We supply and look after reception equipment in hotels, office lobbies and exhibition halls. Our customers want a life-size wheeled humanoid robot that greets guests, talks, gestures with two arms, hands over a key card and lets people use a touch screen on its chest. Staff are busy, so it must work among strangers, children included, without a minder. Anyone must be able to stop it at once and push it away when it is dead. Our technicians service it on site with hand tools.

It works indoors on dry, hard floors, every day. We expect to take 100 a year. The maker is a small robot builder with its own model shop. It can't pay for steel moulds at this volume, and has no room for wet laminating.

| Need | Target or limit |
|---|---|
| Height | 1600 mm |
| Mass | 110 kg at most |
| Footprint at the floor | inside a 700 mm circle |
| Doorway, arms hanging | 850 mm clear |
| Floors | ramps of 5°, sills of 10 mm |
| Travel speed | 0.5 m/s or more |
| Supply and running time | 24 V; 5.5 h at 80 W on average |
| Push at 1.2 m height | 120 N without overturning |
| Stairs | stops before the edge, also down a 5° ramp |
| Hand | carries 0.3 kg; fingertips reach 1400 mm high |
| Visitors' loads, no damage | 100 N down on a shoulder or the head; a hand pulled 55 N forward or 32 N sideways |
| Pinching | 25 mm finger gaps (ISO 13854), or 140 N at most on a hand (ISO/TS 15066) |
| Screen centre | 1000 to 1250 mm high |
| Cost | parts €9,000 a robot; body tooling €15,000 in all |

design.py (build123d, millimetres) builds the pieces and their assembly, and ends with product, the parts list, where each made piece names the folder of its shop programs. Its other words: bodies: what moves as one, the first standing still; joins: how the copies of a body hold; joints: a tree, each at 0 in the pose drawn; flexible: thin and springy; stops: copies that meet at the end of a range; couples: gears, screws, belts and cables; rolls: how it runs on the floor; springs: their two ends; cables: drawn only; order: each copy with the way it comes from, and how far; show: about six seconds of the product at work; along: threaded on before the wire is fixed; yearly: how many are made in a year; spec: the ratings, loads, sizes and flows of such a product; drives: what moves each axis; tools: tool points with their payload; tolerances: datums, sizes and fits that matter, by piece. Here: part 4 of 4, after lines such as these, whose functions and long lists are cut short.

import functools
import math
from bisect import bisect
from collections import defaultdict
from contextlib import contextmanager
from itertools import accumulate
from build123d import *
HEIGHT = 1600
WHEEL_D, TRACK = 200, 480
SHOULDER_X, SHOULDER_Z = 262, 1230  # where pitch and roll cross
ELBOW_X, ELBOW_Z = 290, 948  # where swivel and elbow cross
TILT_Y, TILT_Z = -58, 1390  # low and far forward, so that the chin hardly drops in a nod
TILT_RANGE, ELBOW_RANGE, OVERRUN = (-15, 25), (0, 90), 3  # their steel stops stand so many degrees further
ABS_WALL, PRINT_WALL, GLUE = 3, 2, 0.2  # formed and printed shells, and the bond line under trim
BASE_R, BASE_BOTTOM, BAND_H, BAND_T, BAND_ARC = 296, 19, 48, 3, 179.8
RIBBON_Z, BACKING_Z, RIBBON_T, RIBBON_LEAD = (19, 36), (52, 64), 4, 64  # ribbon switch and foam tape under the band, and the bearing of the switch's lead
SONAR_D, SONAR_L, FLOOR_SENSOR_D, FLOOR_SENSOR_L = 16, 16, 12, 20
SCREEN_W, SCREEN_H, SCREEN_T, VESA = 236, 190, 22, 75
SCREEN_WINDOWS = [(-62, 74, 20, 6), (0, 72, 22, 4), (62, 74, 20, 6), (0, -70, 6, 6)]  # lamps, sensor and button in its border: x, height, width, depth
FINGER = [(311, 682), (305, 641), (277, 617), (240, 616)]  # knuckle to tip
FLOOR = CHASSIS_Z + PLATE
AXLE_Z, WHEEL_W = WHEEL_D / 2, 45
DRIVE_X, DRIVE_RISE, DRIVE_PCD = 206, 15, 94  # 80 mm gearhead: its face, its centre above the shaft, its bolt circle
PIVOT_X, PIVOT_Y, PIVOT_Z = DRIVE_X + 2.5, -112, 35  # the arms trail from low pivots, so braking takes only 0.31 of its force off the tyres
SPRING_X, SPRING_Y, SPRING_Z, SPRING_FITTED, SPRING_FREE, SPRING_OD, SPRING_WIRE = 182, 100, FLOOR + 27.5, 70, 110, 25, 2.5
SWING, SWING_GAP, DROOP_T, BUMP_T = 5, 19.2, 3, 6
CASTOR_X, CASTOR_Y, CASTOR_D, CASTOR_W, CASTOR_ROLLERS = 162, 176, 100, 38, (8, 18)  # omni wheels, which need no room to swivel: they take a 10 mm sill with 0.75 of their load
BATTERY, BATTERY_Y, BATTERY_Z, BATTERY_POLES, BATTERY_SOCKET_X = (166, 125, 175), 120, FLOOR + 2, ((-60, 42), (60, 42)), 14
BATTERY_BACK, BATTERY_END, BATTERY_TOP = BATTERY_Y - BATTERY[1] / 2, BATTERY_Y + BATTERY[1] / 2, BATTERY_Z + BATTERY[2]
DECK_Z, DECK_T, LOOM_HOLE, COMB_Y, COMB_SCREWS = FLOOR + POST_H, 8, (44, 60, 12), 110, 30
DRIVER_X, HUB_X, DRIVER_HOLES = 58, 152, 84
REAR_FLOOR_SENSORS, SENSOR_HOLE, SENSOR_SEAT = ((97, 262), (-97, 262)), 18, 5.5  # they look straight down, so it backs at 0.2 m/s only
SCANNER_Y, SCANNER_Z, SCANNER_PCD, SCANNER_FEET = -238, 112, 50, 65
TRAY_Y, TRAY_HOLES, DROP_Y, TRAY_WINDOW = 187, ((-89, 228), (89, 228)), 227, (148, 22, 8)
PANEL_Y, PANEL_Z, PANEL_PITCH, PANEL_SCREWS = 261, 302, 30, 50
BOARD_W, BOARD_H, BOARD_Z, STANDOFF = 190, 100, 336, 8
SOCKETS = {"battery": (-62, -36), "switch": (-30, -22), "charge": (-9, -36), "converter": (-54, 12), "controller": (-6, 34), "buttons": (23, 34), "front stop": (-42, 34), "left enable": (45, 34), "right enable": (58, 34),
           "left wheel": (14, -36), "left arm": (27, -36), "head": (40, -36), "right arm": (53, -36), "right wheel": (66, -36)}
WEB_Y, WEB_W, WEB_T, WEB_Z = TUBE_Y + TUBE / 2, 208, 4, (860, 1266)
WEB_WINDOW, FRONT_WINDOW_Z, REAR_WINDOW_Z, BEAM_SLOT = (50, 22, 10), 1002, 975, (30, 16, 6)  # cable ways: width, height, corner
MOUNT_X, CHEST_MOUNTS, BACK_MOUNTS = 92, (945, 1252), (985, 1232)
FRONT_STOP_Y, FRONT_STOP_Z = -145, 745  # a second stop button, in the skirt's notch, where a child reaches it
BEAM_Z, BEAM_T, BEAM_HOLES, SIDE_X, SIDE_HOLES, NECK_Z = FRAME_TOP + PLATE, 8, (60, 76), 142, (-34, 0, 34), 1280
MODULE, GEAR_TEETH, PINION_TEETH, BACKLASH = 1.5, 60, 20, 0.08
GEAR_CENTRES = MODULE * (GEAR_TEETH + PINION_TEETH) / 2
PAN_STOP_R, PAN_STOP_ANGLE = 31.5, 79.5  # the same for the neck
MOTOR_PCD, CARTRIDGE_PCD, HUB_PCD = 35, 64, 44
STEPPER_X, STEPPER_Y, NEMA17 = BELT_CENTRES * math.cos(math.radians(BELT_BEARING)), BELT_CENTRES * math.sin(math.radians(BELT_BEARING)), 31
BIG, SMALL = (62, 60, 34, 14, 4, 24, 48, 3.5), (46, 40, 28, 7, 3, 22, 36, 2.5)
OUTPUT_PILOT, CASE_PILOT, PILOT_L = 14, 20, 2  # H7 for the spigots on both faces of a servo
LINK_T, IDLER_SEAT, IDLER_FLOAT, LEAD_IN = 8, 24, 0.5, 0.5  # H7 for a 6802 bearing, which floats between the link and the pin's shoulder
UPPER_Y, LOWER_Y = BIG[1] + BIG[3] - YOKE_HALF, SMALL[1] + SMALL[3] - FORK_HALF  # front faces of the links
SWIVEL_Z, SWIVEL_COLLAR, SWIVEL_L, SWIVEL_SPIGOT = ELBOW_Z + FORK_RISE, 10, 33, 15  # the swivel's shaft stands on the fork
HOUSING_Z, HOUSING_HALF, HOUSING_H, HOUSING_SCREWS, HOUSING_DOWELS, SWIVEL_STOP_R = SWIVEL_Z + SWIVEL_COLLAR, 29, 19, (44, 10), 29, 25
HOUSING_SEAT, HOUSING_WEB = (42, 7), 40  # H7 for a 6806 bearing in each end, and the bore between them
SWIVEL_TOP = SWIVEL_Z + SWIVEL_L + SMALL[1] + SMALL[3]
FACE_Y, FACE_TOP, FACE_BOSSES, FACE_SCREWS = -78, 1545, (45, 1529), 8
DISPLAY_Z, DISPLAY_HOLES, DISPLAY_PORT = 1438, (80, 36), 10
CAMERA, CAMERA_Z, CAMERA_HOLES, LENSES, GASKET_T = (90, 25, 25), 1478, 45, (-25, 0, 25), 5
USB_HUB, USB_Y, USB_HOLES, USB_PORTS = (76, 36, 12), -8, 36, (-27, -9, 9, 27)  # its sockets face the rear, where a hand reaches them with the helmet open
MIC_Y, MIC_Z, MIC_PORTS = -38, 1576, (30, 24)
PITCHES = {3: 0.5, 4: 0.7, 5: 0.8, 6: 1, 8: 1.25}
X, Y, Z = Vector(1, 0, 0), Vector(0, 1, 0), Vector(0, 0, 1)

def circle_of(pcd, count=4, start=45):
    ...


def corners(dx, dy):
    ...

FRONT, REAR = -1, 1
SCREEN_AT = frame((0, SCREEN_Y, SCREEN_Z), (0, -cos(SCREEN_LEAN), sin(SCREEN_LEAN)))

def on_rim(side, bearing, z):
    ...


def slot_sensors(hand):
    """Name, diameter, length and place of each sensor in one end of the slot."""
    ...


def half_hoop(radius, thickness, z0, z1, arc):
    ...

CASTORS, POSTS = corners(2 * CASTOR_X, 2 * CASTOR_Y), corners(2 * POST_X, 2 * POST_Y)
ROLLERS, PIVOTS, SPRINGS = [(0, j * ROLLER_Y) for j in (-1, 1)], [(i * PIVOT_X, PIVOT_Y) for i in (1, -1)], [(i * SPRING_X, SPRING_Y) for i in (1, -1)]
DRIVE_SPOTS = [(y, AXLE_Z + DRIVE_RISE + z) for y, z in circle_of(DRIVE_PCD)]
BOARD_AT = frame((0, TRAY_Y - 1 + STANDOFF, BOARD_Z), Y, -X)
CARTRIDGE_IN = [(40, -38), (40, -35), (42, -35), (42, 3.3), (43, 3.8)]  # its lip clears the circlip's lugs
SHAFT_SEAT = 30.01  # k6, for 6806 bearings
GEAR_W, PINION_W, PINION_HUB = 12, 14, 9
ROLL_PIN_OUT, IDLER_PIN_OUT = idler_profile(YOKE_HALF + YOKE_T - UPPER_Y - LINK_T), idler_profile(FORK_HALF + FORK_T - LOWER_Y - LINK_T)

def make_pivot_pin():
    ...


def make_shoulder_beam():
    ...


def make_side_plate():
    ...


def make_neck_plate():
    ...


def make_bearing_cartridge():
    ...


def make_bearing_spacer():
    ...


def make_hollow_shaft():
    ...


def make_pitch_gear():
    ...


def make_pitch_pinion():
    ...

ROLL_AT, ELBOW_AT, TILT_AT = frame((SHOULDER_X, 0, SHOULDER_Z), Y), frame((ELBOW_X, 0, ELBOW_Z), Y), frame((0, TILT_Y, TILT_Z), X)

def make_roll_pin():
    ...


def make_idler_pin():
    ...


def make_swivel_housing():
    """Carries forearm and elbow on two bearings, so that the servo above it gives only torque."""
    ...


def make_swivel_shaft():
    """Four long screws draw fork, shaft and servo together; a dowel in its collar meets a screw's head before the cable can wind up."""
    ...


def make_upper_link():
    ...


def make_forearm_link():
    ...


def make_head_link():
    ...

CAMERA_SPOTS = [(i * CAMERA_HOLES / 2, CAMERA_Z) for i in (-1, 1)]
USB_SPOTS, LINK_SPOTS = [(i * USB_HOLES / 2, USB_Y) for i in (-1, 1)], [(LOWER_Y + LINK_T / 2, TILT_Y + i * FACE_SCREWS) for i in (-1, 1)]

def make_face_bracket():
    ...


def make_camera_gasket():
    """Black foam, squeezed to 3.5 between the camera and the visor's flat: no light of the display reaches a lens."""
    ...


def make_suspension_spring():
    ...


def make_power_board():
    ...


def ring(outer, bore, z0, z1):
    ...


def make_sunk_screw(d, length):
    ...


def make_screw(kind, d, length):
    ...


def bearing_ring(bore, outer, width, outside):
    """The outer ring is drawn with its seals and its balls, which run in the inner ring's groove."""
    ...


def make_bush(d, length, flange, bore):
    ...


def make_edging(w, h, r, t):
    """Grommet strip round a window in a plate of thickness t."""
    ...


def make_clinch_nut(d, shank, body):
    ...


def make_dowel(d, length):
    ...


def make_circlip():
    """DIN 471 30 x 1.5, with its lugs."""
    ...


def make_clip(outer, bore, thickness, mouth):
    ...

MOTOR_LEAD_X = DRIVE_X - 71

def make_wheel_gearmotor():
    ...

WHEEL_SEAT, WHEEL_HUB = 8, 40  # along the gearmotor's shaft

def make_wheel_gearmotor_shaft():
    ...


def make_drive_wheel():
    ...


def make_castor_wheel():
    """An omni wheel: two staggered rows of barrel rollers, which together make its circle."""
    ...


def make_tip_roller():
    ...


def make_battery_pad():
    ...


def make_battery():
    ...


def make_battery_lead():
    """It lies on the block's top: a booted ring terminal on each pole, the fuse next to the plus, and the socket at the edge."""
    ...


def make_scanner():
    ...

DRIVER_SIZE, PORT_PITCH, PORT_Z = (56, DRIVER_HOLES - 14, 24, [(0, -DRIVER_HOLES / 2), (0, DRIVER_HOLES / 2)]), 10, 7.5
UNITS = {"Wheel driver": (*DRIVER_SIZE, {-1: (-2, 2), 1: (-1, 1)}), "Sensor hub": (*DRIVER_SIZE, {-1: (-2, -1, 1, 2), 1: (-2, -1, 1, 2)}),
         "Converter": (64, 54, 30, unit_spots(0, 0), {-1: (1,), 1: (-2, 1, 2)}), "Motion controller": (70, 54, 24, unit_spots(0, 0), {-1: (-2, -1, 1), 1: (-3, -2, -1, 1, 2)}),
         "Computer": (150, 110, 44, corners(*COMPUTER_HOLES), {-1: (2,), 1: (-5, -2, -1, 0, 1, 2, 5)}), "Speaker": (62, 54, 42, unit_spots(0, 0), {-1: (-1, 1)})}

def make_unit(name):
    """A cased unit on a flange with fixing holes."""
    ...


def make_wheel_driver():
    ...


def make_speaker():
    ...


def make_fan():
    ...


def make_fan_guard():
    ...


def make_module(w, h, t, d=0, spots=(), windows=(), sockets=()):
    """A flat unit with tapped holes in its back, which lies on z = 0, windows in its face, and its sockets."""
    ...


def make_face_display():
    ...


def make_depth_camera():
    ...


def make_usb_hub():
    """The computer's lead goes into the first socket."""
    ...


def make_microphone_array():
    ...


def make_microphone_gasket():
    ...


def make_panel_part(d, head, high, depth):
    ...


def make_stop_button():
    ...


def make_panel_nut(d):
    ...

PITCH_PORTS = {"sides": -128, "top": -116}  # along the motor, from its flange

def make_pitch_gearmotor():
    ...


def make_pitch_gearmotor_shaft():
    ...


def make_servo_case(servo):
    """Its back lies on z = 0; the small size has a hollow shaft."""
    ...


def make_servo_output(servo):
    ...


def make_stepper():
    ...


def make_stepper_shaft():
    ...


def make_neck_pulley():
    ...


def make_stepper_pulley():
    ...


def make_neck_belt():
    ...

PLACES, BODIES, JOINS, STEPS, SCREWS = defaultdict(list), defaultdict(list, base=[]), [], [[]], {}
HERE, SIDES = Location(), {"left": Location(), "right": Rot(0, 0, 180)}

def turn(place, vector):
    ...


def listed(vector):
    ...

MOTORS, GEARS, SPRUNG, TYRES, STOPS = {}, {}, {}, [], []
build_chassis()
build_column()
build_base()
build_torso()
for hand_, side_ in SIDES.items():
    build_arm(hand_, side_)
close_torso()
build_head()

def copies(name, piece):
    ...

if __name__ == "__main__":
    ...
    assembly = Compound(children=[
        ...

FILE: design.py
        *copies("Pivot pin", make_pivot_pin()),  # Pivot pin
        *copies("Roll pin", make_roll_pin()),  # Roll pin
        *copies("Idler pin", make_idler_pin()),  # Idler pin
        *copies("Hollow shaft", make_hollow_shaft()),  # Hollow shaft
        *copies("Swivel shaft", make_swivel_shaft()),  # Swivel shaft
        *copies("Swivel housing", make_swivel_housing()),  # Swivel housing
        *copies("Pitch gear", make_pitch_gear()),  # Pitch gear
        *copies("Pitch pinion", make_pitch_pinion()),  # Pitch pinion
        *copies("Shoulder beam", make_shoulder_beam()),  # Shoulder beam
        *copies("Side plate", make_side_plate()),  # Side plate
        *copies("Neck plate", make_neck_plate()),  # Neck plate
        *copies("Bearing cartridge", make_bearing_cartridge()),  # Bearing cartridge
        *copies("Bearing spacer", make_bearing_spacer()),  # Bearing spacer
        *copies("Upper link", make_upper_link()),  # Upper link
        *copies("Forearm link", make_forearm_link()),  # Forearm link
        *copies("Head link", make_head_link()),  # Head link
        *copies("Face bracket", make_face_bracket()),  # Face bracket
        *copies("Camera gasket", make_camera_gasket()),  # Camera gasket
        *copies("Suspension spring", make_suspension_spring()),  # Suspension spring
        *copies("Power board", make_power_board()),  # Power board
        *copies("Wheel gearmotor", make_wheel_gearmotor()),  # Wheel gearmotor
        *copies("Wheel gearmotor shaft", make_wheel_gearmotor_shaft()),  # Wheel gearmotor shaft
        *copies("Drive wheel", make_drive_wheel()),  # Drive wheel
        *copies("Hub washer", ring(22, 5.3, 0, 2)),  # Hub washer
        *copies("Tip roller", make_tip_roller()),  # Tip roller
        *copies("Castor wheel", make_castor_wheel()),  # Castor wheel
        *copies("Pivot bush", make_bush(12, 12, 18, 10)),  # Pivot bush
        *copies("Pivot clip", make_clip(16, 8, 1, 6.6)),  # Pivot clip
        *copies("Droop buffer", ring(24, 11.6, 0, DROOP_T)),  # Droop buffer
        *copies("Bump buffer", ring(18, 12.1, 0, BUMP_T)),  # Bump buffer
        *copies("Ribbon switch", half_hoop(BASE_R + GLUE, RIBBON_T, *RIBBON_Z, BAND_ARC - 1)),  # Ribbon switch
        *copies("Bumper foam", half_hoop(BASE_R + GLUE, RIBBON_T, *BACKING_Z, BAND_ARC - 1)),  # Bumper foam
        *copies("Battery", make_battery()),  # Battery
        *copies("Battery lead", make_battery_lead()),  # Battery lead
        *copies("Battery pad", make_battery_pad()),  # Battery pad
        *copies("Shaft cable bush", make_bush(18, 10, 21, 15)),  # Shaft cable bush
        *copies("Deck edging", make_edging(*LOOM_HOLE, DECK_T)),  # Deck edging
        *copies("Web edging", make_edging(*WEB_WINDOW, WEB_T)),  # Web edging
        *copies("Beam edging", make_edging(*BEAM_SLOT, BEAM_T)),  # Beam edging
        *copies("Tray edging", make_edging(*TRAY_WINDOW, 2)),  # Tray edging
        *copies("Laser scanner", make_scanner()),  # Laser scanner
        *copies("Ultrasonic sensor", make_panel_part(SONAR_D, SONAR_D + 2, 1.5, SONAR_L)),  # Ultrasonic sensor
        *copies("Floor sensor", make_panel_part(FLOOR_SENSOR_D, FLOOR_SENSOR_D + 2, 1.5, FLOOR_SENSOR_L)),  # Floor sensor
        *copies("Standoff", ring(4.2, 3, 0, STANDOFF)),  # Standoff
        *copies("Insert M3", ring(4, 3, -5, 0)),  # Insert M3
        *copies("Insert M4", ring(5, 4, -6, 0)),  # Insert M4
        *copies("Clinch nut M4", make_clinch_nut(4, 5.4, 7.9)),  # Clinch nut M4
        *copies("Clinch nut M5", make_clinch_nut(5, 6.4, 8.7)),  # Clinch nut M5
        *copies("Dowel 2.5x8", make_dowel(2.5, 8)),  # Dowel 2.5x8
        *copies("Dowel 3x12", make_dowel(3, 12)),  # Dowel 3x12
        *copies("Dowel 4x16", make_dowel(4, 16)),  # Dowel 4x16
        *copies("Dowel 5x14", make_dowel(5, 14)),  # Dowel 5x14
        *copies("Main switch", make_panel_part(19, 22, 4, 30)),  # Main switch
        *copies("Main switch nut", make_panel_nut(19)),  # Main switch nut
        *copies("Charge socket", make_panel_part(16, 19, 5, 16)),  # Charge socket
        *copies("Panel nut M16", make_panel_nut(16)),  # Panel nut M16
        *copies("Emergency stop button", make_stop_button()),  # Emergency stop button
        *copies("Panel nut M22", make_panel_nut(22)),  # Panel nut M22
        *copies("Reset button", make_panel_part(16, 18, 2, 26)),  # Reset button
        *copies("Push mode button", make_panel_part(16, 18, 2, 26)),  # Push mode button
        *copies("Wheel driver", make_wheel_driver()),  # Wheel driver
        *copies("Sensor hub", make_unit("Sensor hub")),  # Sensor hub
        *copies("Converter", make_unit("Converter")),  # Converter
        *copies("Motion controller", make_unit("Motion controller")),  # Motion controller
        *copies("Computer", make_unit("Computer")),  # Computer
        *copies("Speaker", make_speaker()),  # Speaker
        *copies("Fan", make_fan()),  # Fan
        *copies("Fan guard", make_fan_guard()),  # Fan guard
        *copies("Touch screen", make_module(SCREEN_W, SCREEN_H, SCREEN_T, 4, corners(VESA, VESA), SCREEN_WINDOWS)),  # Touch screen
        *copies("Face display", make_face_display()),  # Face display
        *copies("Depth camera", make_depth_camera()),  # Depth camera
        *copies("USB hub", make_usb_hub()),  # USB hub
        *copies("Microphone array", make_microphone_array()),  # Microphone array
        *copies("Microphone gasket", make_microphone_gasket()),  # Microphone gasket
        *copies("Pitch gearmotor", make_pitch_gearmotor()),  # Pitch gearmotor
        *copies("Pitch gearmotor shaft", make_pitch_gearmotor_shaft()),  # Pitch gearmotor shaft
        *copies("Large servo", make_servo_case(BIG)),  # Large servo
        *copies("Large servo output", make_servo_output(BIG)),  # Large servo output
        *copies("Small servo", make_servo_case(SMALL)),  # Small servo
        *copies("Small servo output", make_servo_output(SMALL)),  # Small servo output
        *copies("Tilt servo", make_servo_case(SMALL)),  # Tilt servo
        *copies("Tilt servo output", make_servo_output(SMALL)),  # Tilt servo output
        *copies("Pan stepper", make_stepper()),  # Pan stepper
        *copies("Pan stepper shaft", make_stepper_shaft()),  # Pan stepper shaft
        *copies("Neck pulley", make_neck_pulley()),  # Neck pulley
        *copies("Stepper pulley", make_stepper_pulley()),  # Stepper pulley
        *copies("Neck belt", make_neck_belt()),  # Neck belt
        *copies("Shaft circlip", make_circlip()),  # Shaft circlip
        *copies("Bearing 6806 outer ring", bearing_ring(30, 42, 7, True)),  # Bearing 6806 outer ring
        *copies("Bearing 6806 inner ring", bearing_ring(30, 42, 7, False)),  # Bearing 6806 inner ring
        *copies("Bearing 6802 outer ring", bearing_ring(15, 24, 5, True)),  # Bearing 6802 outer ring
        *copies("Bearing 6802 inner ring", bearing_ring(15, 24, 5, False)),  # Bearing 6802 inner ring
        *copies("Button screw M3x6 with nylon patch", make_screw("Button", 3, 6)),  # Button screw M3x6 with nylon patch
        *copies("Button screw M3x8 with nylon patch", make_screw("Button", 3, 8)),  # Button screw M3x8 with nylon patch
        *copies("Button screw M3x10 with nylon patch", make_screw("Button", 3, 10)),  # Button screw M3x10 with nylon patch
        *copies("Button screw M3x12 with nylon patch", make_screw("Button", 3, 12)),  # Button screw M3x12 with nylon patch
        *copies("Button screw M4x6 with nylon patch", make_screw("Button", 4, 6)),  # Button screw M4x6 with nylon patch
        *copies("Button screw M4x8 with nylon patch", make_screw("Button", 4, 8)),  # Button screw M4x8 with nylon patch
        *copies("Button screw M4x10 with nylon patch", make_screw("Button", 4, 10)),  # Button screw M4x10 with nylon patch
        *copies("Button screw M4x12 with nylon patch", make_screw("Button", 4, 12)),  # Button screw M4x12 with nylon patch
        *copies("Button screw M4x16 with nylon patch", make_screw("Button", 4, 16)),  # Button screw M4x16 with nylon patch
        *copies("Button screw M4x20 with nylon patch", make_screw("Button", 4, 20)),  # Button screw M4x20 with nylon patch
        *copies("Button screw M5x8 with nylon patch", make_screw("Button", 5, 8)),  # Button screw M5x8 with nylon patch
        *copies("Button screw M5x10 with nylon patch", make_screw("Button", 5, 10)),  # Button screw M5x10 with nylon patch
        *copies("Button screw M5x12 with nylon patch", make_screw("Button", 5, 12)),  # Button screw M5x12 with nylon patch
        *copies("Button screw M6x16 with nylon patch", make_screw("Button", 6, 16)),  # Button screw M6x16 with nylon patch
        *copies("Cap screw M3x10 with nylon patch", make_screw("Cap", 3, 10)),  # Cap screw M3x10 with nylon patch
        *copies("Cap screw M3x45 with nylon patch", make_screw("Cap", 3, 45)),  # Cap screw M3x45 with nylon patch
        *copies("Cap screw M4x6 with nylon patch", make_screw("Cap", 4, 6)),  # Cap screw M4x6 with nylon patch
        *copies("Cap screw M4x8 with nylon patch", make_screw("Cap", 4, 8)),  # Cap screw M4x8 with nylon patch
        *copies("Cap screw M4x10 with nylon patch", make_screw("Cap", 4, 10)),  # Cap screw M4x10 with nylon patch
        *copies("Cap screw M4x12 with nylon patch", make_screw("Cap", 4, 12)),  # Cap screw M4x12 with nylon patch
        *copies("Cap screw M4x16 with nylon patch", make_screw("Cap", 4, 16)),  # Cap screw M4x16 with nylon patch
        *copies("Cap screw M5x12 with nylon patch", make_screw("Cap", 5, 12)),  # Cap screw M5x12 with nylon patch
        *copies("Cap screw M5x20 with nylon patch", make_screw("Cap", 5, 20)),  # Cap screw M5x20 with nylon patch
        *copies("Cap screw M6x10 with nylon patch", make_screw("Cap", 6, 10)),  # Cap screw M6x10 with nylon patch
        *copies("Cap screw M6x16 with nylon patch", make_screw("Cap", 6, 16)),  # Cap screw M6x16 with nylon patch
        *copies("Cap screw M8x16 with nylon patch", make_screw("Cap", 8, 16)),  # Cap screw M8x16 with nylon patch
        *copies("Cap screw M8x20 with nylon patch", make_screw("Cap", 8, 20)),  # Cap screw M8x20 with nylon patch
        *copies("Countersunk screw M6x16 with nylon patch", make_sunk_screw(6, 16)),  # Countersunk screw M6x16 with nylon patch
        *copies("Countersunk screw M8x20 with nylon patch", make_sunk_screw(8, 20)),  # Countersunk screw M8x20 with nylon patch
        *copies("Set screw M3x5 with nylon patch", make_screw("Set", 3, 5)),  # Set screw M3x5 with nylon patch
        *copies("Set screw M4x6 with nylon patch", make_screw("Set", 4, 6)),  # Set screw M4x6 with nylon patch
        *copies("Tapping screw 3.5x13", make_screw("Tapping", 3.5, 13)),  # Tapping screw 3.5x13
        *copies("Tapping screw 3.5x19", make_screw("Tapping", 3.5, 19)),  # Tapping screw 3.5x19
    ])

# ---------------------------------------------------------------- product
GOLD, BLACK, FRAME_GREY = "#b9a58a paint", "#2c2c2f paint", "dark grey paint"
MADE = {
    ("ABS", GOLD): ["Base front", "Base rear", "Left leg plate", "Right leg plate", "Rear leg plate", "Skirt front", "Skirt rear", "Chest shell", "Back shell"],
    ("ABS", BLACK): ["Column front", "Column rear", "Chest shield"],
    ("ABS", "black plastic"): ["Column ring"],
    ("acrylic", "#1e1f24 plastic"): ["Visor"],
    ("rubber EPDM", "black rubber"): ["Bumper band"],
    ("foam", "#b9a58a rubber"): ["Elbow pad"],
    ("foam", "black rubber"): ["Camera gasket"],
    ("resin", GOLD): ["Helmet front", "Helmet rear", "Collar front", "Collar rear"],
    ("resin", BLACK): ["Left shoulder panel", "Right shoulder panel", "Screen bezel", "Ear disc", "Cap inset"],
    ("PETG", GOLD): ["Shoulder cap", "Gauntlet outer", "Gauntlet inner", "Left hand", "Right hand"],
    ("PETG", BLACK): ["Upper arm panel", "Gauntlet panel"],
    ("PETG", "grey plastic"): ["Shell block"],
    ("PA12", GOLD): ["Rim bow", "Left rim strap", "Right rim strap", "Upper arm outer", "Upper arm inner", "Neck hood", "Skirt lip"],
    ("PA12", BLACK): ["Left slot liner", "Right slot liner", "Panel bezel", "Elbow cover front", "Elbow cover rear", "Front stop mount"],
    ("PA12", "grey plastic"): ["Left base strip", "Right base strip", "Left torso strip", "Right torso strip", "Loom comb", "Sensor bush", "Lower chest mount", "Upper chest mount", "Lower back mount", "Upper back mount"],
    ("mild steel S235", FRAME_GREY): ["Chassis plate", "Deck", "Foot plate", "Upright", "Head plate", "Front web", "Rear web", "Left swing arm", "Right swing arm", "Pivot sleeve",
                                      "Battery tray", "Battery strap", "Scanner bracket", "Board tray"],
    ("mild steel S235", "zinc steel"): ["Axle cheek", "Screen bracket", "Head yoke", "Cap plate"],
    ("structural steel S355", "zinc steel"): ["Shoulder yoke", "Swivel bracket", "Elbow fork"],
    ("structural steel S355", FRAME_GREY): ["Roll bar"],
    ("free-cutting steel 11SMnPb30", "zinc steel"): ["Deck post", "Spring post", "Pivot pin", "Roll pin", "Idler pin"],
    ("steel C45", "blackened steel"): ["Hollow shaft", "Swivel shaft", "Pitch gear", "Pitch pinion"],
    ("aluminium 6061-T6", "aluminium"): ["Shoulder beam", "Side plate", "Neck plate", "Bearing cartridge", "Bearing spacer", "Swivel housing", "Upper link", "Forearm link", "Head link"],
    ("aluminium 5052-H32", "aluminium"): ["Face bracket"],
    ("spring steel", "blackened steel"): ["Suspension spring"],
    ("FR4", "green plastic"): ["Power board"],
}


def threads(d, spots, z0, z1, male=False, pitch=None):
    return [{"male": male, "d": d, "pitch": pitch or PITCHES[d], "from": [*listed(p), z0], "to": [*listed(p), z1]} for p in spots]


def bought(name, material, finish, grams=None, tapped=None):
    return {"bought": name, "material": material, "finish": finish, **({"grams": grams} if grams else {}), **({"threads": tapped} if tapped else {})}


WHEEL_MOTOR = "geared brushless motor 24 V 60 W 3000 rpm, 50:1, 7.6 N m at its shaft, 80 mm flange, with Hall sensors, encoder and power-off brake 0.16 N m"
# Every arm drive slips, at 15 to 60 N on the hand, and reads its angle behind the clutch: a visitor can push an arm aside, with or without power.
# Near an axis the forces are higher, so the armpit and the elbow's crook stay 25 open between hard faces (ISO 13854), and the head 13 above the collar.
# The roll's clutch presses the arm toward the body with 123 N at most, 65 under the axis, and the nod's the chin with 102 N (ISO/TS 15066: 140 N on a hand).
PITCH_MOTOR = "planetary servo gearmotor 42 mm, 24 V 40 W 3000 rpm, 100:1, 8 N m at its shaft, with bus driver, brake, slip clutch 11 N m and multi-turn absolute output encoder"
LARGE_SERVO = "geared bus servo actuator 24 V 30 W, 300:1, 12 N m, with brake, adjustable end stops, absolute output encoder and wrap-spring slip clutch, 25 N m lifting and 8 N m lowering"
SMALL_SERVO = "hollow-shaft geared bus servo actuator 24 V 15 W, 200:1, 4 N m, with slip clutch 8.5 N m and absolute output encoder"
TILT_SERVO = "hollow-shaft geared bus servo actuator 24 V 15 W, 200:1, 4 N m, with slip clutch 5 N m and absolute output encoder"
STEPPER = "closed-loop stepper motor NEMA 17, 24 V 0.5 N m, with bus driver and multi-turn absolute encoder"
MAIN_SWITCH = "main switch 19 mm, latching, 36 V 30 A"
SOCKET, STOP = "charge socket GX16, 3 pins, 7 A", "emergency stop button 22 mm, latching mushroom, two closed contacts"
BOUGHT = {
    "Wheel gearmotor": bought(WHEEL_MOTOR, "aluminium", "black paint", 2600, threads(6, [(y, z - AXLE_Z) for y, z in DRIVE_SPOTS], 0, -14)),
    "Wheel gearmotor shaft": bought(WHEEL_MOTOR, "steel", "steel", None, threads(5, [(0, 0)], WHEEL_SEAT + WHEEL_HUB - 0.5, 33)),
    "Drive wheel": bought("drive wheel 200 x 45, rubber tyre on an aluminium centre, bore 15 with keyway", "aluminium", "black rubber", 1400),
    "Hub washer": bought("shaft end washer 5.3 x 22 x 2", "steel", "zinc steel"),
    "Castor wheel": bought("double-row omni castor wheel 100 x 38, polyurethane rollers, on sealed bearings, bore 10, hub 40, 50 kg", "aluminium", "grey plastic", 420),
    "Tip roller": bought("polyurethane roller 65 x 36 on sealed bearings, bore 10, hub 40, 100 kg", "PA6", "grey plastic", 150),
    "Pivot bush": bought("flanged plain bush 10 x 12 x 12, bronze", "phosphor bronze", "bronze"),
    "Pivot clip": {"bought": "DIN6799 8", "flexible": True},
    "Droop buffer": bought("rubber washer 24 x 11.6 x 3", "rubber", "black rubber"),
    "Bump buffer": bought("rubber sleeve 18 x 12 x 6", "rubber", "black rubber"),
    "Ribbon switch": bought("ribbon switch 17 x 4 x 930, 5 N, with 8.2 kohm end resistor", "PVC", "black plastic"),
    "Bumper foam": bought("double-sided foam tape 12 x 4 x 930", "foam", "black rubber"),
    "Battery": bought("sealed lead-acid battery 12 V 24 Ah", "ABS", "dark grey plastic", 7800, threads(5, BATTERY_POLES, BATTERY[2] + 4, BATTERY[2] - 5)),
    "Battery lead": bought("battery lead 4 mm2 with booted ring terminals, 30 A blade fuse at the plus pole and XT60 socket", "PVC", "red plastic", 60),
    "Battery pad": bought("self-adhesive foam pad 100 x 28 x 8", "foam", "black rubber"),
    "Shaft cable bush": bought("push-in cable bush 18 mm", "PA6", "black plastic"),
    **{f"{name} edging": bought(f"grommet strip for {t} mm plate", "rubber", "black rubber") for name, t in (("Deck", DECK_T), ("Web", WEB_T), ("Beam", BEAM_T), ("Tray", 2))},
    "Laser scanner": bought("laser scanner 360 degrees, 12 m, 5 V 2 W", "PC", "black plastic", 190, threads(3, circle_of(SCANNER_PCD, 3, 90), 0, 7)),
    "Ultrasonic sensor": bought("ultrasonic sensor 16 mm, 40 kHz, 5 V", "ABS", "black plastic", 12),
    "Floor sensor": bought("time-of-flight distance sensor 12 mm, 0.02 to 1 m, 5 V", "ABS", "black plastic", 8),
    "Standoff": {"bought": "STANDOFF M3x8"}, "Insert M3": {"bought": "INSERT M3x5"}, "Insert M4": {"bought": "INSERT M4x6"}, "Clinch nut M4": {"bought": "CLINCH M4"}, "Clinch nut M5": {"bought": "CLINCH M5"},
    **{f"Dowel {size}": {"bought": f"ISO2338 {size}"} for size in ("2.5x8", "3x12", "5x14")},
    "Dowel 4x16": bought("hardened dowel pin ISO 8734 A, 4 m6 x 16, 550 to 650 HV", "steel", "steel"),  # the swivel's stop
    "Main switch": bought(MAIN_SWITCH, "stainless steel", "steel", 35, threads(19, [(0, 0)], 0, -14, True, 1)),
    "Main switch nut": bought("panel nut M19x1", "brass", "chrome", 5, threads(19, [(0, 0)], 0, 4, False, 1)),
    "Charge socket": bought(SOCKET, "zinc", "chrome", 15, threads(16, [(0, 0)], 0, -12, True, 1)),
    "Panel nut M16": bought("panel nut M16x1", "brass", "chrome", 4, threads(16, [(0, 0)], 0, 4, False, 1)),
    "Emergency stop button": bought(STOP, "PA6", "red plastic", 45, threads(22, [(0, 0)], 0, -14, True, 1)),
    "Panel nut M22": bought("panel nut M22x1", "PA6", "black plastic", 3, threads(22, [(0, 0)], 0, 4, False, 1)),
    "Reset button": bought("push button 16 mm, momentary, two open contacts, 24 V 2 A", "stainless steel", "blue plastic", 18, threads(16, [(0, 0)], 0, -12, True, 1)),
    "Push mode button": bought("push button 16 mm, momentary, one open contact, 24 V 2 A", "stainless steel", "yellow plastic", 18, threads(16, [(0, 0)], 0, -12, True, 1)),
    "Wheel driver": bought("brushless motor driver 24 V 10 A, CAN, with enable input, brake output and an input that lifts the brake from outside", "aluminium", "black paint", 220),
    "Sensor hub": bought("CAN input module 12 V 1 W, with 5 V sensor bus and a monitored contact input", "ABS", "grey plastic", 90),
    "Converter": bought("DC-DC converter 24 V to 12 V 10 A and 5 V 3 A", "aluminium", "aluminium", 250),
    "Motion controller": bought("motion controller 12 V 3 W, CAN, RS-485 and 24 V inputs, with inertial sensor", "aluminium", "blue paint", 140),
    "Computer": bought("passively cooled computer 12 V 20 W, 4 GB, with audio amplifier", "aluminium", "black paint", 900),
    "Speaker": bought("boxed speaker 4 ohm 5 W", "ABS", "black plastic", 130),
    "Fan": bought("fan 60 x 15, 12 V 1 W", "PBT", "black plastic", 35),
    "Fan guard": bought("finger guard for a 60 mm fan", "steel", "zinc steel"),
    "Touch screen": bought("open-frame touch screen 10.4 inch, 12 V 8 W, VESA 75", "glass", "#1b1b24 plastic", 1150, threads(4, corners(VESA, VESA), 0, 8)),
    "Face display": bought("LED dot-matrix face display 96 x 52 in a moulded case, USB 5 V 2 W", "ABS", "#1b1b24 plastic", 60, threads(3, corners(*DISPLAY_HOLES), 0, 6)),
    "Depth camera": bought("stereo depth and colour camera 90 x 25 x 25, USB 5 V 2 W", "aluminium", "black paint", 75, threads(3, [(x, 0) for x, z in CAMERA_SPOTS], 0, 6)),
    "USB hub": bought("USB 3 hub, three USB-A ports and a USB-C inlet, 5 V", "ABS", "black plastic", 30, threads(3, [(x, 0) for x, y in USB_SPOTS], 0, 6)),
    "Microphone array": bought("USB microphone array, four capsules, 5 V", "ABS", "black plastic", 20),
    "Microphone gasket": bought("double-sided foam gasket 44 x 40 x 2, sold with the microphone array", "foam", "black rubber"),
    "Pitch gearmotor": bought(PITCH_MOTOR, "steel", "steel", 850, threads(4, circle_of(MOTOR_PCD), 0, -10)),
    "Pitch gearmotor shaft": bought(PITCH_MOTOR, "steel", "steel", 50),
    "Large servo": bought(LARGE_SERVO, "aluminium", "black paint", 480, threads(4, circle_of(BIG[6]), 0, 9)),
    "Large servo output": bought(LARGE_SERVO, "aluminium", "black paint", 70, threads(4, circle_of(BIG[5]), BIG[1] + BIG[3], BIG[1] + BIG[3] - 11)),
    **{f"{size} servo": bought(name, "aluminium", "black paint", 190, threads(3, circle_of(SMALL[6]), 0, 9)) for size, name in (("Small", SMALL_SERVO), ("Tilt", TILT_SERVO))},
    **{f"{size} servo output": bought(name, "aluminium", "black paint", 30, threads(3, circle_of(SMALL[5]), SMALL[1] + SMALL[3], SMALL[1] + SMALL[3] - 11))
       for size, name in (("Small", SMALL_SERVO), ("Tilt", TILT_SERVO))},
    "Pan stepper": bought(STEPPER, "steel", "black paint", 430, threads(3, corners(NEMA17, NEMA17), 0, -6)),
    "Pan stepper shaft": bought(STEPPER, "steel", "steel"),
    "Neck pulley": bought("timing pulley HTD 3M, 80 teeth, 9 mm, bore 34, drilled to order", "aluminium", "aluminium", None, threads(6, [(-PAN_STOP_R, 0)], 0, GEAR_W)),
    "Stepper pulley": bought("timing pulley HTD 3M, 20 teeth, 9 mm, bore 5", "aluminium", "aluminium", None,
                             [{"male": False, "d": 3, "pitch": PITCHES[3], "from": [8, 0, -3], "to": [2.5, 0, -3]}]),
    "Neck belt": bought("toothed belt HTD 3M, 3 mm pitch, 300 x 9", "rubber", "black rubber"),
    "Shaft circlip": {**bought("circlip DIN 471 30 x 1.5", "spring steel", "blackened steel"), "flexible": True},
    **{f"Bearing 6806 {r} ring": bought("sealed ball bearing 6806-2RS, 30 x 42 x 7", "steel", "steel", g) for r, g in (("outer", 16), ("inner", 10))},
    **{f"Bearing 6802 {r} ring": {"bought": "BEARING 6802"} for r in ("outer", "inner")},
    **{name: {"bought": {"Cap": "ISO4762 M", "Button": "ISO7380 M", "Countersunk": "ISO10642 M", "Set": "ISO4026 M", "Tapping": "TAPPING "}[kind] + f"{d}x{length}"} for name, (kind, d, length) in SCREWS.items()},
}
BOUGHT["Button screw M4x10 with nylon patch"]["finish"] = "blackened steel"  # these show in the black band


def hinge(name, on, moves, at, axis, range_=None, **more):
    return {"name": name, "type": "hinge", "on": on, "moves": moves, "at": listed(at), "axis": listed(axis), **({"range": range_} if range_ else {}), **more}


def spot(side, *point):
    return (side * Pos(*point)).position


def drive(joint, rated, peak, speed, brake=False):
    return {"joint": joint, "by": list(MOTORS[joint]), "rated": rated, "peak": peak, "speed": speed, "brake": brake}


JOINTS = [hinge("pan", "base", "neck", Z * NECK_Z, Z, [-60, 60]), hinge("tilt", "neck", "head", TILT_AT.position, X, list(TILT_RANGE)), hinge("pan pulley", "base", "pan pulley", (STEPPER_X, STEPPER_Y, NECK_Z), Z)]
DRIVES = [drive("pan", 1.5, 1.8, 60), drive("tilt", 4, 4.8, 45)]
JOINTS += [hinge("swing", "base", "swing arms", (0, PIVOT_Y, PIVOT_Z), X, [-SWING, SWING]),
           *[hinge(f"castor wheel {k}", "base", f"castor wheel {k}", (*p, CASTOR_D / 2), X) for k, p in enumerate(CASTORS, 1)],
           *[hinge(f"tip roller {k}", "base", f"tip roller {k}", (*p, PIVOT_Z), X) for k, p in enumerate(ROLLERS, 1)]]
for h_, s_ in SIDES.items():
    JOINTS += [hinge(f"{h_} wheel", "swing arms", f"{h_} wheel", spot(s_, TRACK / 2, 0, AXLE_Z), X),
               hinge(f"{h_} pitch", "base", f"{h_} shoulder", spot(s_, SIDE_X, 0, SHOULDER_Z), -X, [-30, 120]),
               hinge(f"{h_} pinion", "base", f"{h_} pinion", spot(s_, SIDE_X, 0, SHOULDER_Z - GEAR_CENTRES), -X),
               hinge(f"{h_} roll", f"{h_} shoulder", f"{h_} upper arm", spot(s_, SHOULDER_X, 0, SHOULDER_Z), turn(s_, -Y), [0, 45]),
               hinge(f"{h_} swivel", f"{h_} upper arm", f"{h_} elbow", spot(s_, ELBOW_X, 0, HOUSING_Z), Z * turn(s_, X).X, [0, 135]),
               hinge(f"{h_} elbow", f"{h_} elbow", f"{h_} forearm", spot(s_, ELBOW_X, 0, ELBOW_Z), turn(s_, Y), list(ELBOW_RANGE), after={f"{h_} swivel": 90})]  # unswivelled, it would bend toward the body
    DRIVES += [drive(f"{h_} wheel", 7, 14, 360, True), drive(f"{h_} pitch", 16, 32, 60, True), drive(f"{h_} roll", 12, 24, 45, True), drive(f"{h_} swivel", 4, 8, 90), drive(f"{h_} elbow", 4, 8, 90)]


def cable(d, finish, *way):
    """A cable along corners (x, y, z), each bent to a radius of over three diameters. A body's name holds for the corners after it."""
    body, points = "base", []
    for item in way:
        if isinstance(item, str):
            body = item
        else:
            points.append((body, Vector(item)))
    ways = [(b - a).normalized() for (_, a), (_, b) in zip(points, points[1:])]
    through = [(*points[0], ways[0])]
    for (body, p), a, b in zip(points[1:], ways, ways[1:]):
        leg = 3.2 * d * math.tan(math.radians(a.get_angle(b)) / 2)
        through += [(body, p - a * leg, a), (body, p + b * leg, b)] if leg > 0.5 else [(body, p, a)]
    return {"d": d, "finish": f"{finish} rubber", "through": [[body, listed(p), listed(w)] for body, p, w in through + [(*points[-1], ways[-1])]]}


def from_board(name, aside=0):
    """The first two corners of a lead that is plugged into the power board."""
    u, v = SOCKETS[name]
    pad = (BOARD_AT * Pos(u + aside, v, 1.6)).position
    return pad, Vector(pad.X, DROP_Y, pad.Z)


def dropped(name, aside=0):
    """From the board down through the tray, to the loom under the deck."""
    pad, out = from_board(name, aside)
    return pad, out, (pad.X, DROP_Y, LOOM_Z)


def riser(name, lane):
    """From the board over the rear battery, and up through the deck."""
    return *dropped(name), (lane, 140, LOOM_Z), (lane, 12, LOOM_Z)


def plug(name, end, n, out, k=0):
    """The socket of a unit's copy k, and the corner so far before it."""
    return [(PLACES[name][k] * Pos(n * PORT_PITCH, end * (UNITS[name][1] / 2 + d), PORT_Z)).position for d in (0, out)]


def behind(place, *depths):
    return [(place * Pos(0, 0, -d)).position for d in depths]


LOOM_Z, POLE_Z, SLOT_Y, MOTOR_Z, UNIT_Y = DECK_Z - PORT_Z, BATTERY_TOP + 6, BEAM_HOLES[1] / 2, SHOULDER_Z - GEAR_CENTRES, WEB_Y + WEB_T + PORT_Z
XT60, BUTTON_Z, PITCH_PORT_X = 3.6, BACK_MOUNTS[1], SIDE_X + PITCH_PORTS["sides"]  # half the pitch of a battery plug's poles
PLUG_Y = USB_Y + USB_HUB[1] / 2 + 44


def hub_port(k):
    """A socket of the head's hub, and the corner behind its plug."""
    return [(USB_PORTS[k], y, FACE_TOP + 2 + USB_HUB[2] / 2) for y in (USB_Y + USB_HUB[1] / 2, PLUG_Y)]


def battery_pole(j, sign):
    """A pole in the socket of the rear (1) or front (-1) block's lead, and the corner before it."""
    return [(j * (BATTERY_SOCKET_X + sign * XT60), j * (BATTERY_END + d), POLE_Z) for d in (0, 18)]


def arm_cables(hand, side):
    """Power and bus in one sheath, from drive to drive. The leads over the roll and round the elbow are longest as drawn, and go slack as these turn."""
    at = lambda *way: [p if isinstance(p, str) else spot(side, *p) for p in way]
    upper, socket_y, swivel_x, swivel_z, motor_x = f"{hand} upper arm", UPPER_Y - 11, ELBOW_X - 25.5, SWIVEL_TOP - 6, SIDE_X + PITCH_PORTS["top"]
    return [cable(5, "grey", *at((motor_x, 0, MOTOR_Z + 20), (motor_x, 0, 1213), (58, -30, 1213), (82, 0, SHOULDER_Z), f"{hand} shoulder", (190, 0, SHOULDER_Z), (225, 0, SHOULDER_Z),
                                 upper, (230, 7, 1254), (246, socket_y, 1265), (SHOULDER_X - 7, socket_y, 1265))),
            cable(5, "grey", *at(upper, (swivel_x, socket_y, SHOULDER_Z - 35), (swivel_x, socket_y, 1104), (swivel_x, 3.5, 1078), (swivel_x, 3.5, swivel_z))),
            cable(5, "grey", *at(upper, (swivel_x, -3.5, swivel_z), (swivel_x, -3.5, swivel_z + 6), (256, -3.5, 1104), (ELBOW_X + 2, 0, 1104), (ELBOW_X + 2, 0, SWIVEL_Z + SWIVEL_L),
                                 f"{hand} elbow", (ELBOW_X + 3, 0, ELBOW_Z + 26), (258, 0, ELBOW_Z + 26), f"{hand} forearm", (258, 7, ELBOW_Z - 26), (ELBOW_X - 7, 7, ELBOW_Z - 26)))]


def base_cables(hand, side, i):
    """The leads of the two shells hang in loops, so that a shell can stand 250 off while they are plugged into the hubs."""
    k, (inner, floor, outer) = (1 - i) // 2, [behind(place, length, length + 30) for name, d, length, place in slot_sensors(i)]
    hub = lambda end, n, out: plug("Sensor hub", end, i * n, out, k)
    ribbon, (x, y) = side * on_rim(FRONT, RIBBON_LEAD, sum(RIBBON_Z) / 2), REAR_FLOOR_SENSORS[k]
    return [cable(5, "black", *dropped(f"{hand} wheel"), (i * 48, 140, LOOM_Z), plug("Wheel driver", 1, i, 0, k)[0]),
            cable(3, "yellow", *dropped(f"{hand} enable"), (i * 68, 140, LOOM_Z), plug("Wheel driver", 1, -i, 0, k)[0]),
            cable(7, "orange", (i * DRIVER_X, 0, DECK_Z - DRIVER_SIZE[2]), (i * DRIVER_X, 0, 210), "swing arms", (i * MOTOR_LEAD_X, 0, 190), (i * MOTOR_LEAD_X, 0, AXLE_Z + DRIVE_RISE + 40)),
            cable(3, "green", *plug("Motion controller", -1, i, 88), (i * 14, -12, 500), (i * 14, -12, LOOM_Z), (i * 14, -56, LOOM_Z), *plug("Wheel driver", -1, 2 * i, 21, k)[::-1]),
            cable(3, "green", *plug("Wheel driver", -1, -2 * i, 16, k), (i * 92, -66, LOOM_Z - 7), (i * 118, -66, LOOM_Z - 7), *hub(-1, 2, 16)[::-1]),
            cable(3, "white", *hub(-1, 1, 35), (i * 142, -70, 132), (i * 142, -96, 132), (i * 142, -96, 240), (i * 142, -126, 240), *inner[::-1]),
            cable(3, "white", *inner, *floor[::-1]), cable(3, "white", *floor, *outer[::-1]),
            cable(3, "white", *hub(1, 1, 100), (i * 142, y - 40, 150), (x, y, 90), (x, y, FLOOR + SENSOR_SEAT + FLOOR_SENSOR_L)),
            cable(3, "black", *behind(ribbon, -GLUE, 15), *[spot(side, *p) for p in ((236, -120, 238), (162, -150, 238), (162, -150, 186), (162, -84, 186))], *hub(-i, -1, 49)[::-1])]


# Every lead ends in a keyed plug.
# Rails
#   24 V battery, 4 mm2: two 12 V 24 Ah blocks in series, each fused at 30 A on its plus pole; then the board's 25 A fuse and the main switch.
#   Charging, 3 A on 1 mm2: through a diode, which keeps the socket's pins dead. The third pin tells the controller, which then blocks the wheels.
#   24 V logic, 3 A on 1 mm2, fused at 7.5 A: the board cuts it, and with it every relay, under 21.5 V, or when the controller has shut the computer down at 22.5 V, until the blocks are charged.
#     It feeds the converter, which gives 12 V 10 A (computer, screen, controller and hubs; the fan from the computer) and 5 V 3 A (USB).
#   24 V drives, 14 A at their ratings, and held to 20 A in all by the controller: behind two 30 A relays in series. Diodes across them lead braking current back to the blocks.
# Stop circuit, 0.34 mm2, fused at 1 A
#   The contacts of the back and front stop buttons are joined in series, pair by pair, on the board. Each pair feeds one latching relay and one of the two main relays. When either opens, the drives lose supply and enable, every brake falls in, and they stay so until reset is pressed.
#   The controller reads both channels and the voltage behind each main relay, so it finds a welded contact before it closes them; it closes the second only when the drives have charged through a resistor.
#   While the push mode button is held, the wheel brakes are lifted straight from the blocks through a 2 A fuse, with the robot stopped, switched off or flat.
# Drives
#   Wheel motors, their brakes, Hall sensors and encoders: one hybrid cable each to their driver; 6 A peak on 1 mm2, fused at 7.5 A; the drivers are on the controller's CAN.
#   Arms: 8 A peak on 1 mm2, fused at 7.5 A, and an RS-485 lead to the pitch motor; then one chain of 2 x 0.5 mm2 and a bus pair, 5 A peak, to roll, swivel and elbow. Each has its driver and encoder inside.
#   Head: 3 A peak on 0.5 mm2, fused at 5 A, and an RS-485 lead to the pan stepper, then on to the tilt servo.
# Sensors
#   Ultrasonic sensors, four floor sensors and the two ribbon switches: to the two hubs, which are on the CAN. A drop, a touch or a broken lead stops the wheels.
#   Scanner, screen and the head's hub (depth camera, which also sees desk tops; face display; microphones): USB to the computer, which also drives the speakers.
CABLES = [
    cable(5, "red", *battery_pole(1, 1), (dropped("battery", XT60)[0].X, DROP_Y, POLE_Z), *from_board("battery", XT60)[::-1]),
    cable(5, "black", *battery_pole(-1, -1), (93, -200, POLE_Z), (93, -150, LOOM_Z), (93, 185, LOOM_Z), *dropped("battery", -XT60)[::-1]),
    cable(5, "blue", *battery_pole(1, -1), (-93, 200, POLE_Z), (-93, 150, LOOM_Z), (-93, -150, LOOM_Z), (-93, -200, POLE_Z), *battery_pole(-1, 1)[::-1]),
    cable(7, "black", from_board("switch")[0], (-SOCKETS["switch"][0], 238, BOARD_Z + SOCKETS["switch"][1]), (9.5 - PANEL_PITCH, 238, PANEL_Z + 2)),
    cable(5, "black", from_board("charge")[0], (9, 222, 300), (PANEL_PITCH, 236, PANEL_Z - 2), (PANEL_PITCH, PANEL_Y + 1 - 16, PANEL_Z - 2)),
    cable(6, "yellow", *riser("buttons", 2), (2, 12, 1030), (0, SLOT_Y + 3.5, 1100), (0, SLOT_Y + 3.5, 1200), (-40, 36, 1230), (-40, 80, 1230), (-40, 80, 1128), (-80, 94, 1128), (-80, 94, BUTTON_Z), (-58, 94, BUTTON_Z)),
    cable(4, "yellow", (-42, 94, BUTTON_Z), (-11, 94, BUTTON_Z)), cable(4, "yellow", (11, 94, BUTTON_Z), (42, 94, BUTTON_Z)),
    cable(4, "yellow", *dropped("front stop"), (21.5, 140, LOOM_Z), (21.5, 10, LOOM_Z), (17, -6, LOOM_Z), (17, -6, 420),
          (30, FRONT_STOP_Y + 22, 520), (30, FRONT_STOP_Y + 22, FRONT_STOP_Z), (11, FRONT_STOP_Y + 22, FRONT_STOP_Z)),
    cable(5, "black", *riser("converter", -17), (-17, 12, 500), *plug("Converter", -1, 1, 88)[::-1]),
    cable(5, "grey", *riser("controller", 16), (16, 12, 500), *plug("Motion controller", -1, -2, 88)[::-1]),
    cable(4, "black", *riser("head", -5), (-5, 12, 1030), (0, SLOT_Y - 4, 1100), (0, SLOT_Y - 4, 1198), (STEPPER_X - 6, STEPPER_Y + 6, 1198), (STEPPER_X - 6, STEPPER_Y + 6, NECK_Z - 62)),
    cable(3, "green", *plug("Motion controller", 1, 1, 10), (3, -UNIT_Y, 1008), (3, 4 - SLOT_Y, 1008), (3, 4 - SLOT_Y, 1198), (STEPPER_X - 6, STEPPER_Y - 6, 1198), (STEPPER_X - 6, STEPPER_Y - 6, NECK_Z - 62)),
    cable(4, "grey", (STEPPER_X - 21, STEPPER_Y - 9, NECK_Z - 56), (30, STEPPER_Y - 9, NECK_Z - 56), (3, 0, NECK_Z - 56), "neck", (3, 0, 1375), "head", (7, TILT_Y + 46, TILT_Z + 25), (7, TILT_Y + 7, TILT_Z + 25)),
    cable(3.5, "black", *plug("Computer", 1, 1, 28), (-4, 4 - SLOT_Y, 977), (-4, 4 - SLOT_Y, 1205), (-3, 0, 1218), "neck", (-3, 0, 1375), (-8, 14, 1410),
          "head", (-14, -4, 1465), (USB_PORTS[0], PLUG_Y, 1515), *hub_port(0)[::-1]),
    *[cable(3, "black", "head", *hub_port(k), (USB_PORTS[k], PLUG_Y, z), (0, FACE_Y + 40, z), (0, FACE_Y, z)) for k, z in ((1, CAMERA_Z), (2, DISPLAY_Z + DISPLAY_PORT))],
    cable(2.5, "black", "head", *hub_port(3), (16, PLUG_Y, MIC_Z - 7), (0, MIC_Y + 62, MIC_Z - 7), (0, MIC_Y + 22, MIC_Z - 7)),
    cable(3, "black", (0, SCANNER_Y + 35, SCANNER_Z + 11), (0, -193, SCANNER_Z + 11), (0, -193, LOOM_Z), (0, -20, LOOM_Z), (0, -20, 500), *plug("Computer", 1, 0, 185)[::-1]),

    cable(3, "white", (0, PANEL_Y + 1 - SONAR_L, PANEL_Z), (0, DROP_Y + 6, PANEL_Z), (0, DROP_Y + 6, LOOM_Z), (-70, 232, LOOM_Z), *plug("Sensor hub", 1, -2, 170, 1)[::-1]),
    cable(2, "blue", (PANEL_PITCH + 5, PANEL_Y + 1 - 16, PANEL_Z), (PANEL_PITCH + 5, DROP_Y + 7, PANEL_Z), (PANEL_PITCH + 5, DROP_Y + 7, LOOM_Z), (80, 236, LOOM_Z), *plug("Sensor hub", 1, 2, 170)[::-1]),
    cable(3, "red", *plug("Converter", 1, 2, 16), *plug("Motion controller", 1, -3, 16)[::-1]),
    cable(4, "red", *plug("Converter", 1, 1, 10), (-18, -UNIT_Y, 1000), (-18, -30, 1000), (-18, 30, 976), *plug("Computer", 1, -2, 29)[::-1]),
    cable(4, "black", *plug("Motion controller", 1, -2, 38), (18, -30, 1000), (18, 30, 976), *plug("Computer", 1, 2, 29)[::-1]),
    cable(4, "red", *plug("Converter", 1, -2, 30), (-75, -80, 1055), (SCREEN_AT * Pos(-75, -62, -SCREEN_T)).position),
    cable(4, "black", *plug("Computer", 1, -1, 29), (-10, 30, 976), (10, -30, 1000), (10, -86, 1000), (75, -86, 1055), (SCREEN_AT * Pos(75, -62, -SCREEN_T)).position),
    cable(3, "black", *plug("Computer", -1, 2, 35)),
]
for i_, (h_, s_) in zip((1, -1), SIDES.items()):
    CABLES += [
        cable(5, "black", *riser(f"{h_} arm", i_ * 10), (i_ * 10, 12, 1030), (i_ * 10, SLOT_Y, 1100), (i_ * 10, SLOT_Y, 1146), (i_ * PITCH_PORT_X, SLOT_Y + 2, MOTOR_Z), (i_ * PITCH_PORT_X, 20, MOTOR_Z)),
        cable(3, "green", *plug("Motion controller", 1, 2 if i_ > 0 else -1, 10), (i_ * 10, -UNIT_Y, 1005), (i_ * 10, -SLOT_Y - 2, 1005), (i_ * 10, -SLOT_Y - 2, 1146),
              (i_ * PITCH_PORT_X, -SLOT_Y - 2, MOTOR_Z), (i_ * PITCH_PORT_X, -20, MOTOR_Z)),
        cable(3, "black", *plug("Computer", 1, 5 * i_, 20), *plug("Speaker", -1, i_, 20, (1 + i_) // 2)[::-1]),
        *arm_cables(h_, s_), *base_cables(h_, s_, i_),
    ]

product = {
    "name": "Wheeled humanoid reception robot",
    "yearly": 100,
    "pieces": {**{name: {"folder": name.lower().replace(" ", "_"), "material": material, "finish": finish, **({"flexible": True} if name in ("Upper arm panel", "Gauntlet panel") else {})}
                  for (material, finish), names in MADE.items() for name in names}, **BOUGHT},
    "bodies": dict(BODIES),
    "joins": JOINS,
    "joints": JOINTS,
    "drives": DRIVES,
    "stops": [{"joint": "swing", "at": at, "between": [arm, stop]} for arm, spring, droop, bump in SPRUNG.values() for at, stop in ((-SWING, droop), (SWING, bump))] + STOPS,
    "springs": [{"copy": SPRUNG[h][1], "from": ["swing arms", [i * SPRING_X, SPRING_Y, SPRING_Z]], "to": ["base", [i * SPRING_X, SPRING_Y, SPRING_Z + SPRING_FITTED]]} for h, i in zip(SIDES, (1, -1))],
    "couples": [*[{"follows": f"{h} pinion", "drive": f"{h} pitch", "ratio": -GEAR_TEETH / PINION_TEETH, "between": list(GEARS[h])} for h in SIDES],
                {"follows": "pan pulley", "drive": "pan", "between": list(GEARS["pan"]), "belt": "Neck belt-1"}],
    "rolls": {"along": [0, -1, 0], "wheels": TYRES},
    "tools": [{"on": f"{h.title()} hand-1", "at": listed(spot(s, FINGER[2][0], 0, FINGER[2][1])), "payload_kg": 0.3} for h, s in SIDES.items()],
    "cables": CABLES,
    "order": STEPS[0],
    "show": [{"move": {"roll": 400, "pan": 30}, "seconds": 1.2},
             {"move": {"pan": 0, "tilt": 18, "right pitch": 30, "right swivel": 90, "left swivel": 90}, "seconds": 1},
             {"move": {"tilt": 0, "right pitch": 110, "right elbow": 60, "right roll": 12}, "seconds": 1.4},
             {"move": {"right roll": 38, "right elbow": 35}, "seconds": 0.7},
             {"move": {"right pitch": 20, "right roll": 5, "right elbow": 75, "left pitch": 45, "left roll": 25, "left swivel": 130, "left elbow": 50, "pan": 50, "tilt": -8}, "seconds": 1.6},
             {"move": {"roll": 0, "pan": 0, "tilt": 0, **{f"{h} {j}": 0 for h in SIDES for j in ("pitch", "roll", "elbow")}}, "seconds": 1.4},
             {"move": {"left swivel": 0, "right swivel": 0}, "seconds": 1}],
    "tolerances": {"Hollow shaft": {"features": [{"at": [SHAFT_SEAT / 2, 0, 0], "size": "js6", "ra": 0.8}]},
                   "Swivel shaft": {"features": [{"at": [SHAFT_SEAT / 2, 0, SWIVEL_COLLAR + 3], "size": "js6", "ra": 0.8}]},
                   "Swivel housing": {"features": [{"at": [HOUSING_SEAT[0] / 2, 0, z], "size": "H7"} for z in (4, HOUSING_H - 4)]},
                   "Bearing cartridge": {"features": [{"at": [CARTRIDGE_IN[2][0] / 2, 0, 0], "size": "H7"}]},
                   **{f"{name} link": {"features": [{"at": [IDLER_SEAT / 2, 0, LINK_T - 2], "size": "H7"}, {"at": [CASE_PILOT / 2, 0, 1.5], "size": "H7"}]} for name in ("Upper", "Forearm", "Head")},
                   **{name: {"features": [{"at": [pin[1][0] / 2, 0, pin[1][1] + 2], "size": "h6"}]} for name, pin in (("Roll pin", ROLL_PIN_OUT), ("Idler pin", IDLER_PIN_OUT))},
                   "together": [["Elbow fork", "Swivel shaft"], ["Upper link", "Swivel housing"]]},  # their dowel holes are reamed through both, and they stay paired
    "spec": {"size": [None, None, HEIGHT], "grams": 90000, "volts": 24, "watts": 80, "run_hours": 5.5,
             "loads": [{"on": "Left hand-1", "newtons": 55, "way": [0, -1, 0], "at": [FINGER[0][0], 0, FINGER[0][1]]}, {"on": "Left hand-1", "newtons": 32, "way": [1, 0, 0], "at": [FINGER[0][0], 0, FINGER[0][1]]},
                       {"on": "Shoulder cap-1", "newtons": 100, "way": [0, 0, -1], "at": [345, 0, 1299]}, {"on": "Helmet front-1", "newtons": 100, "way": [0, 0, -1]}]},
}
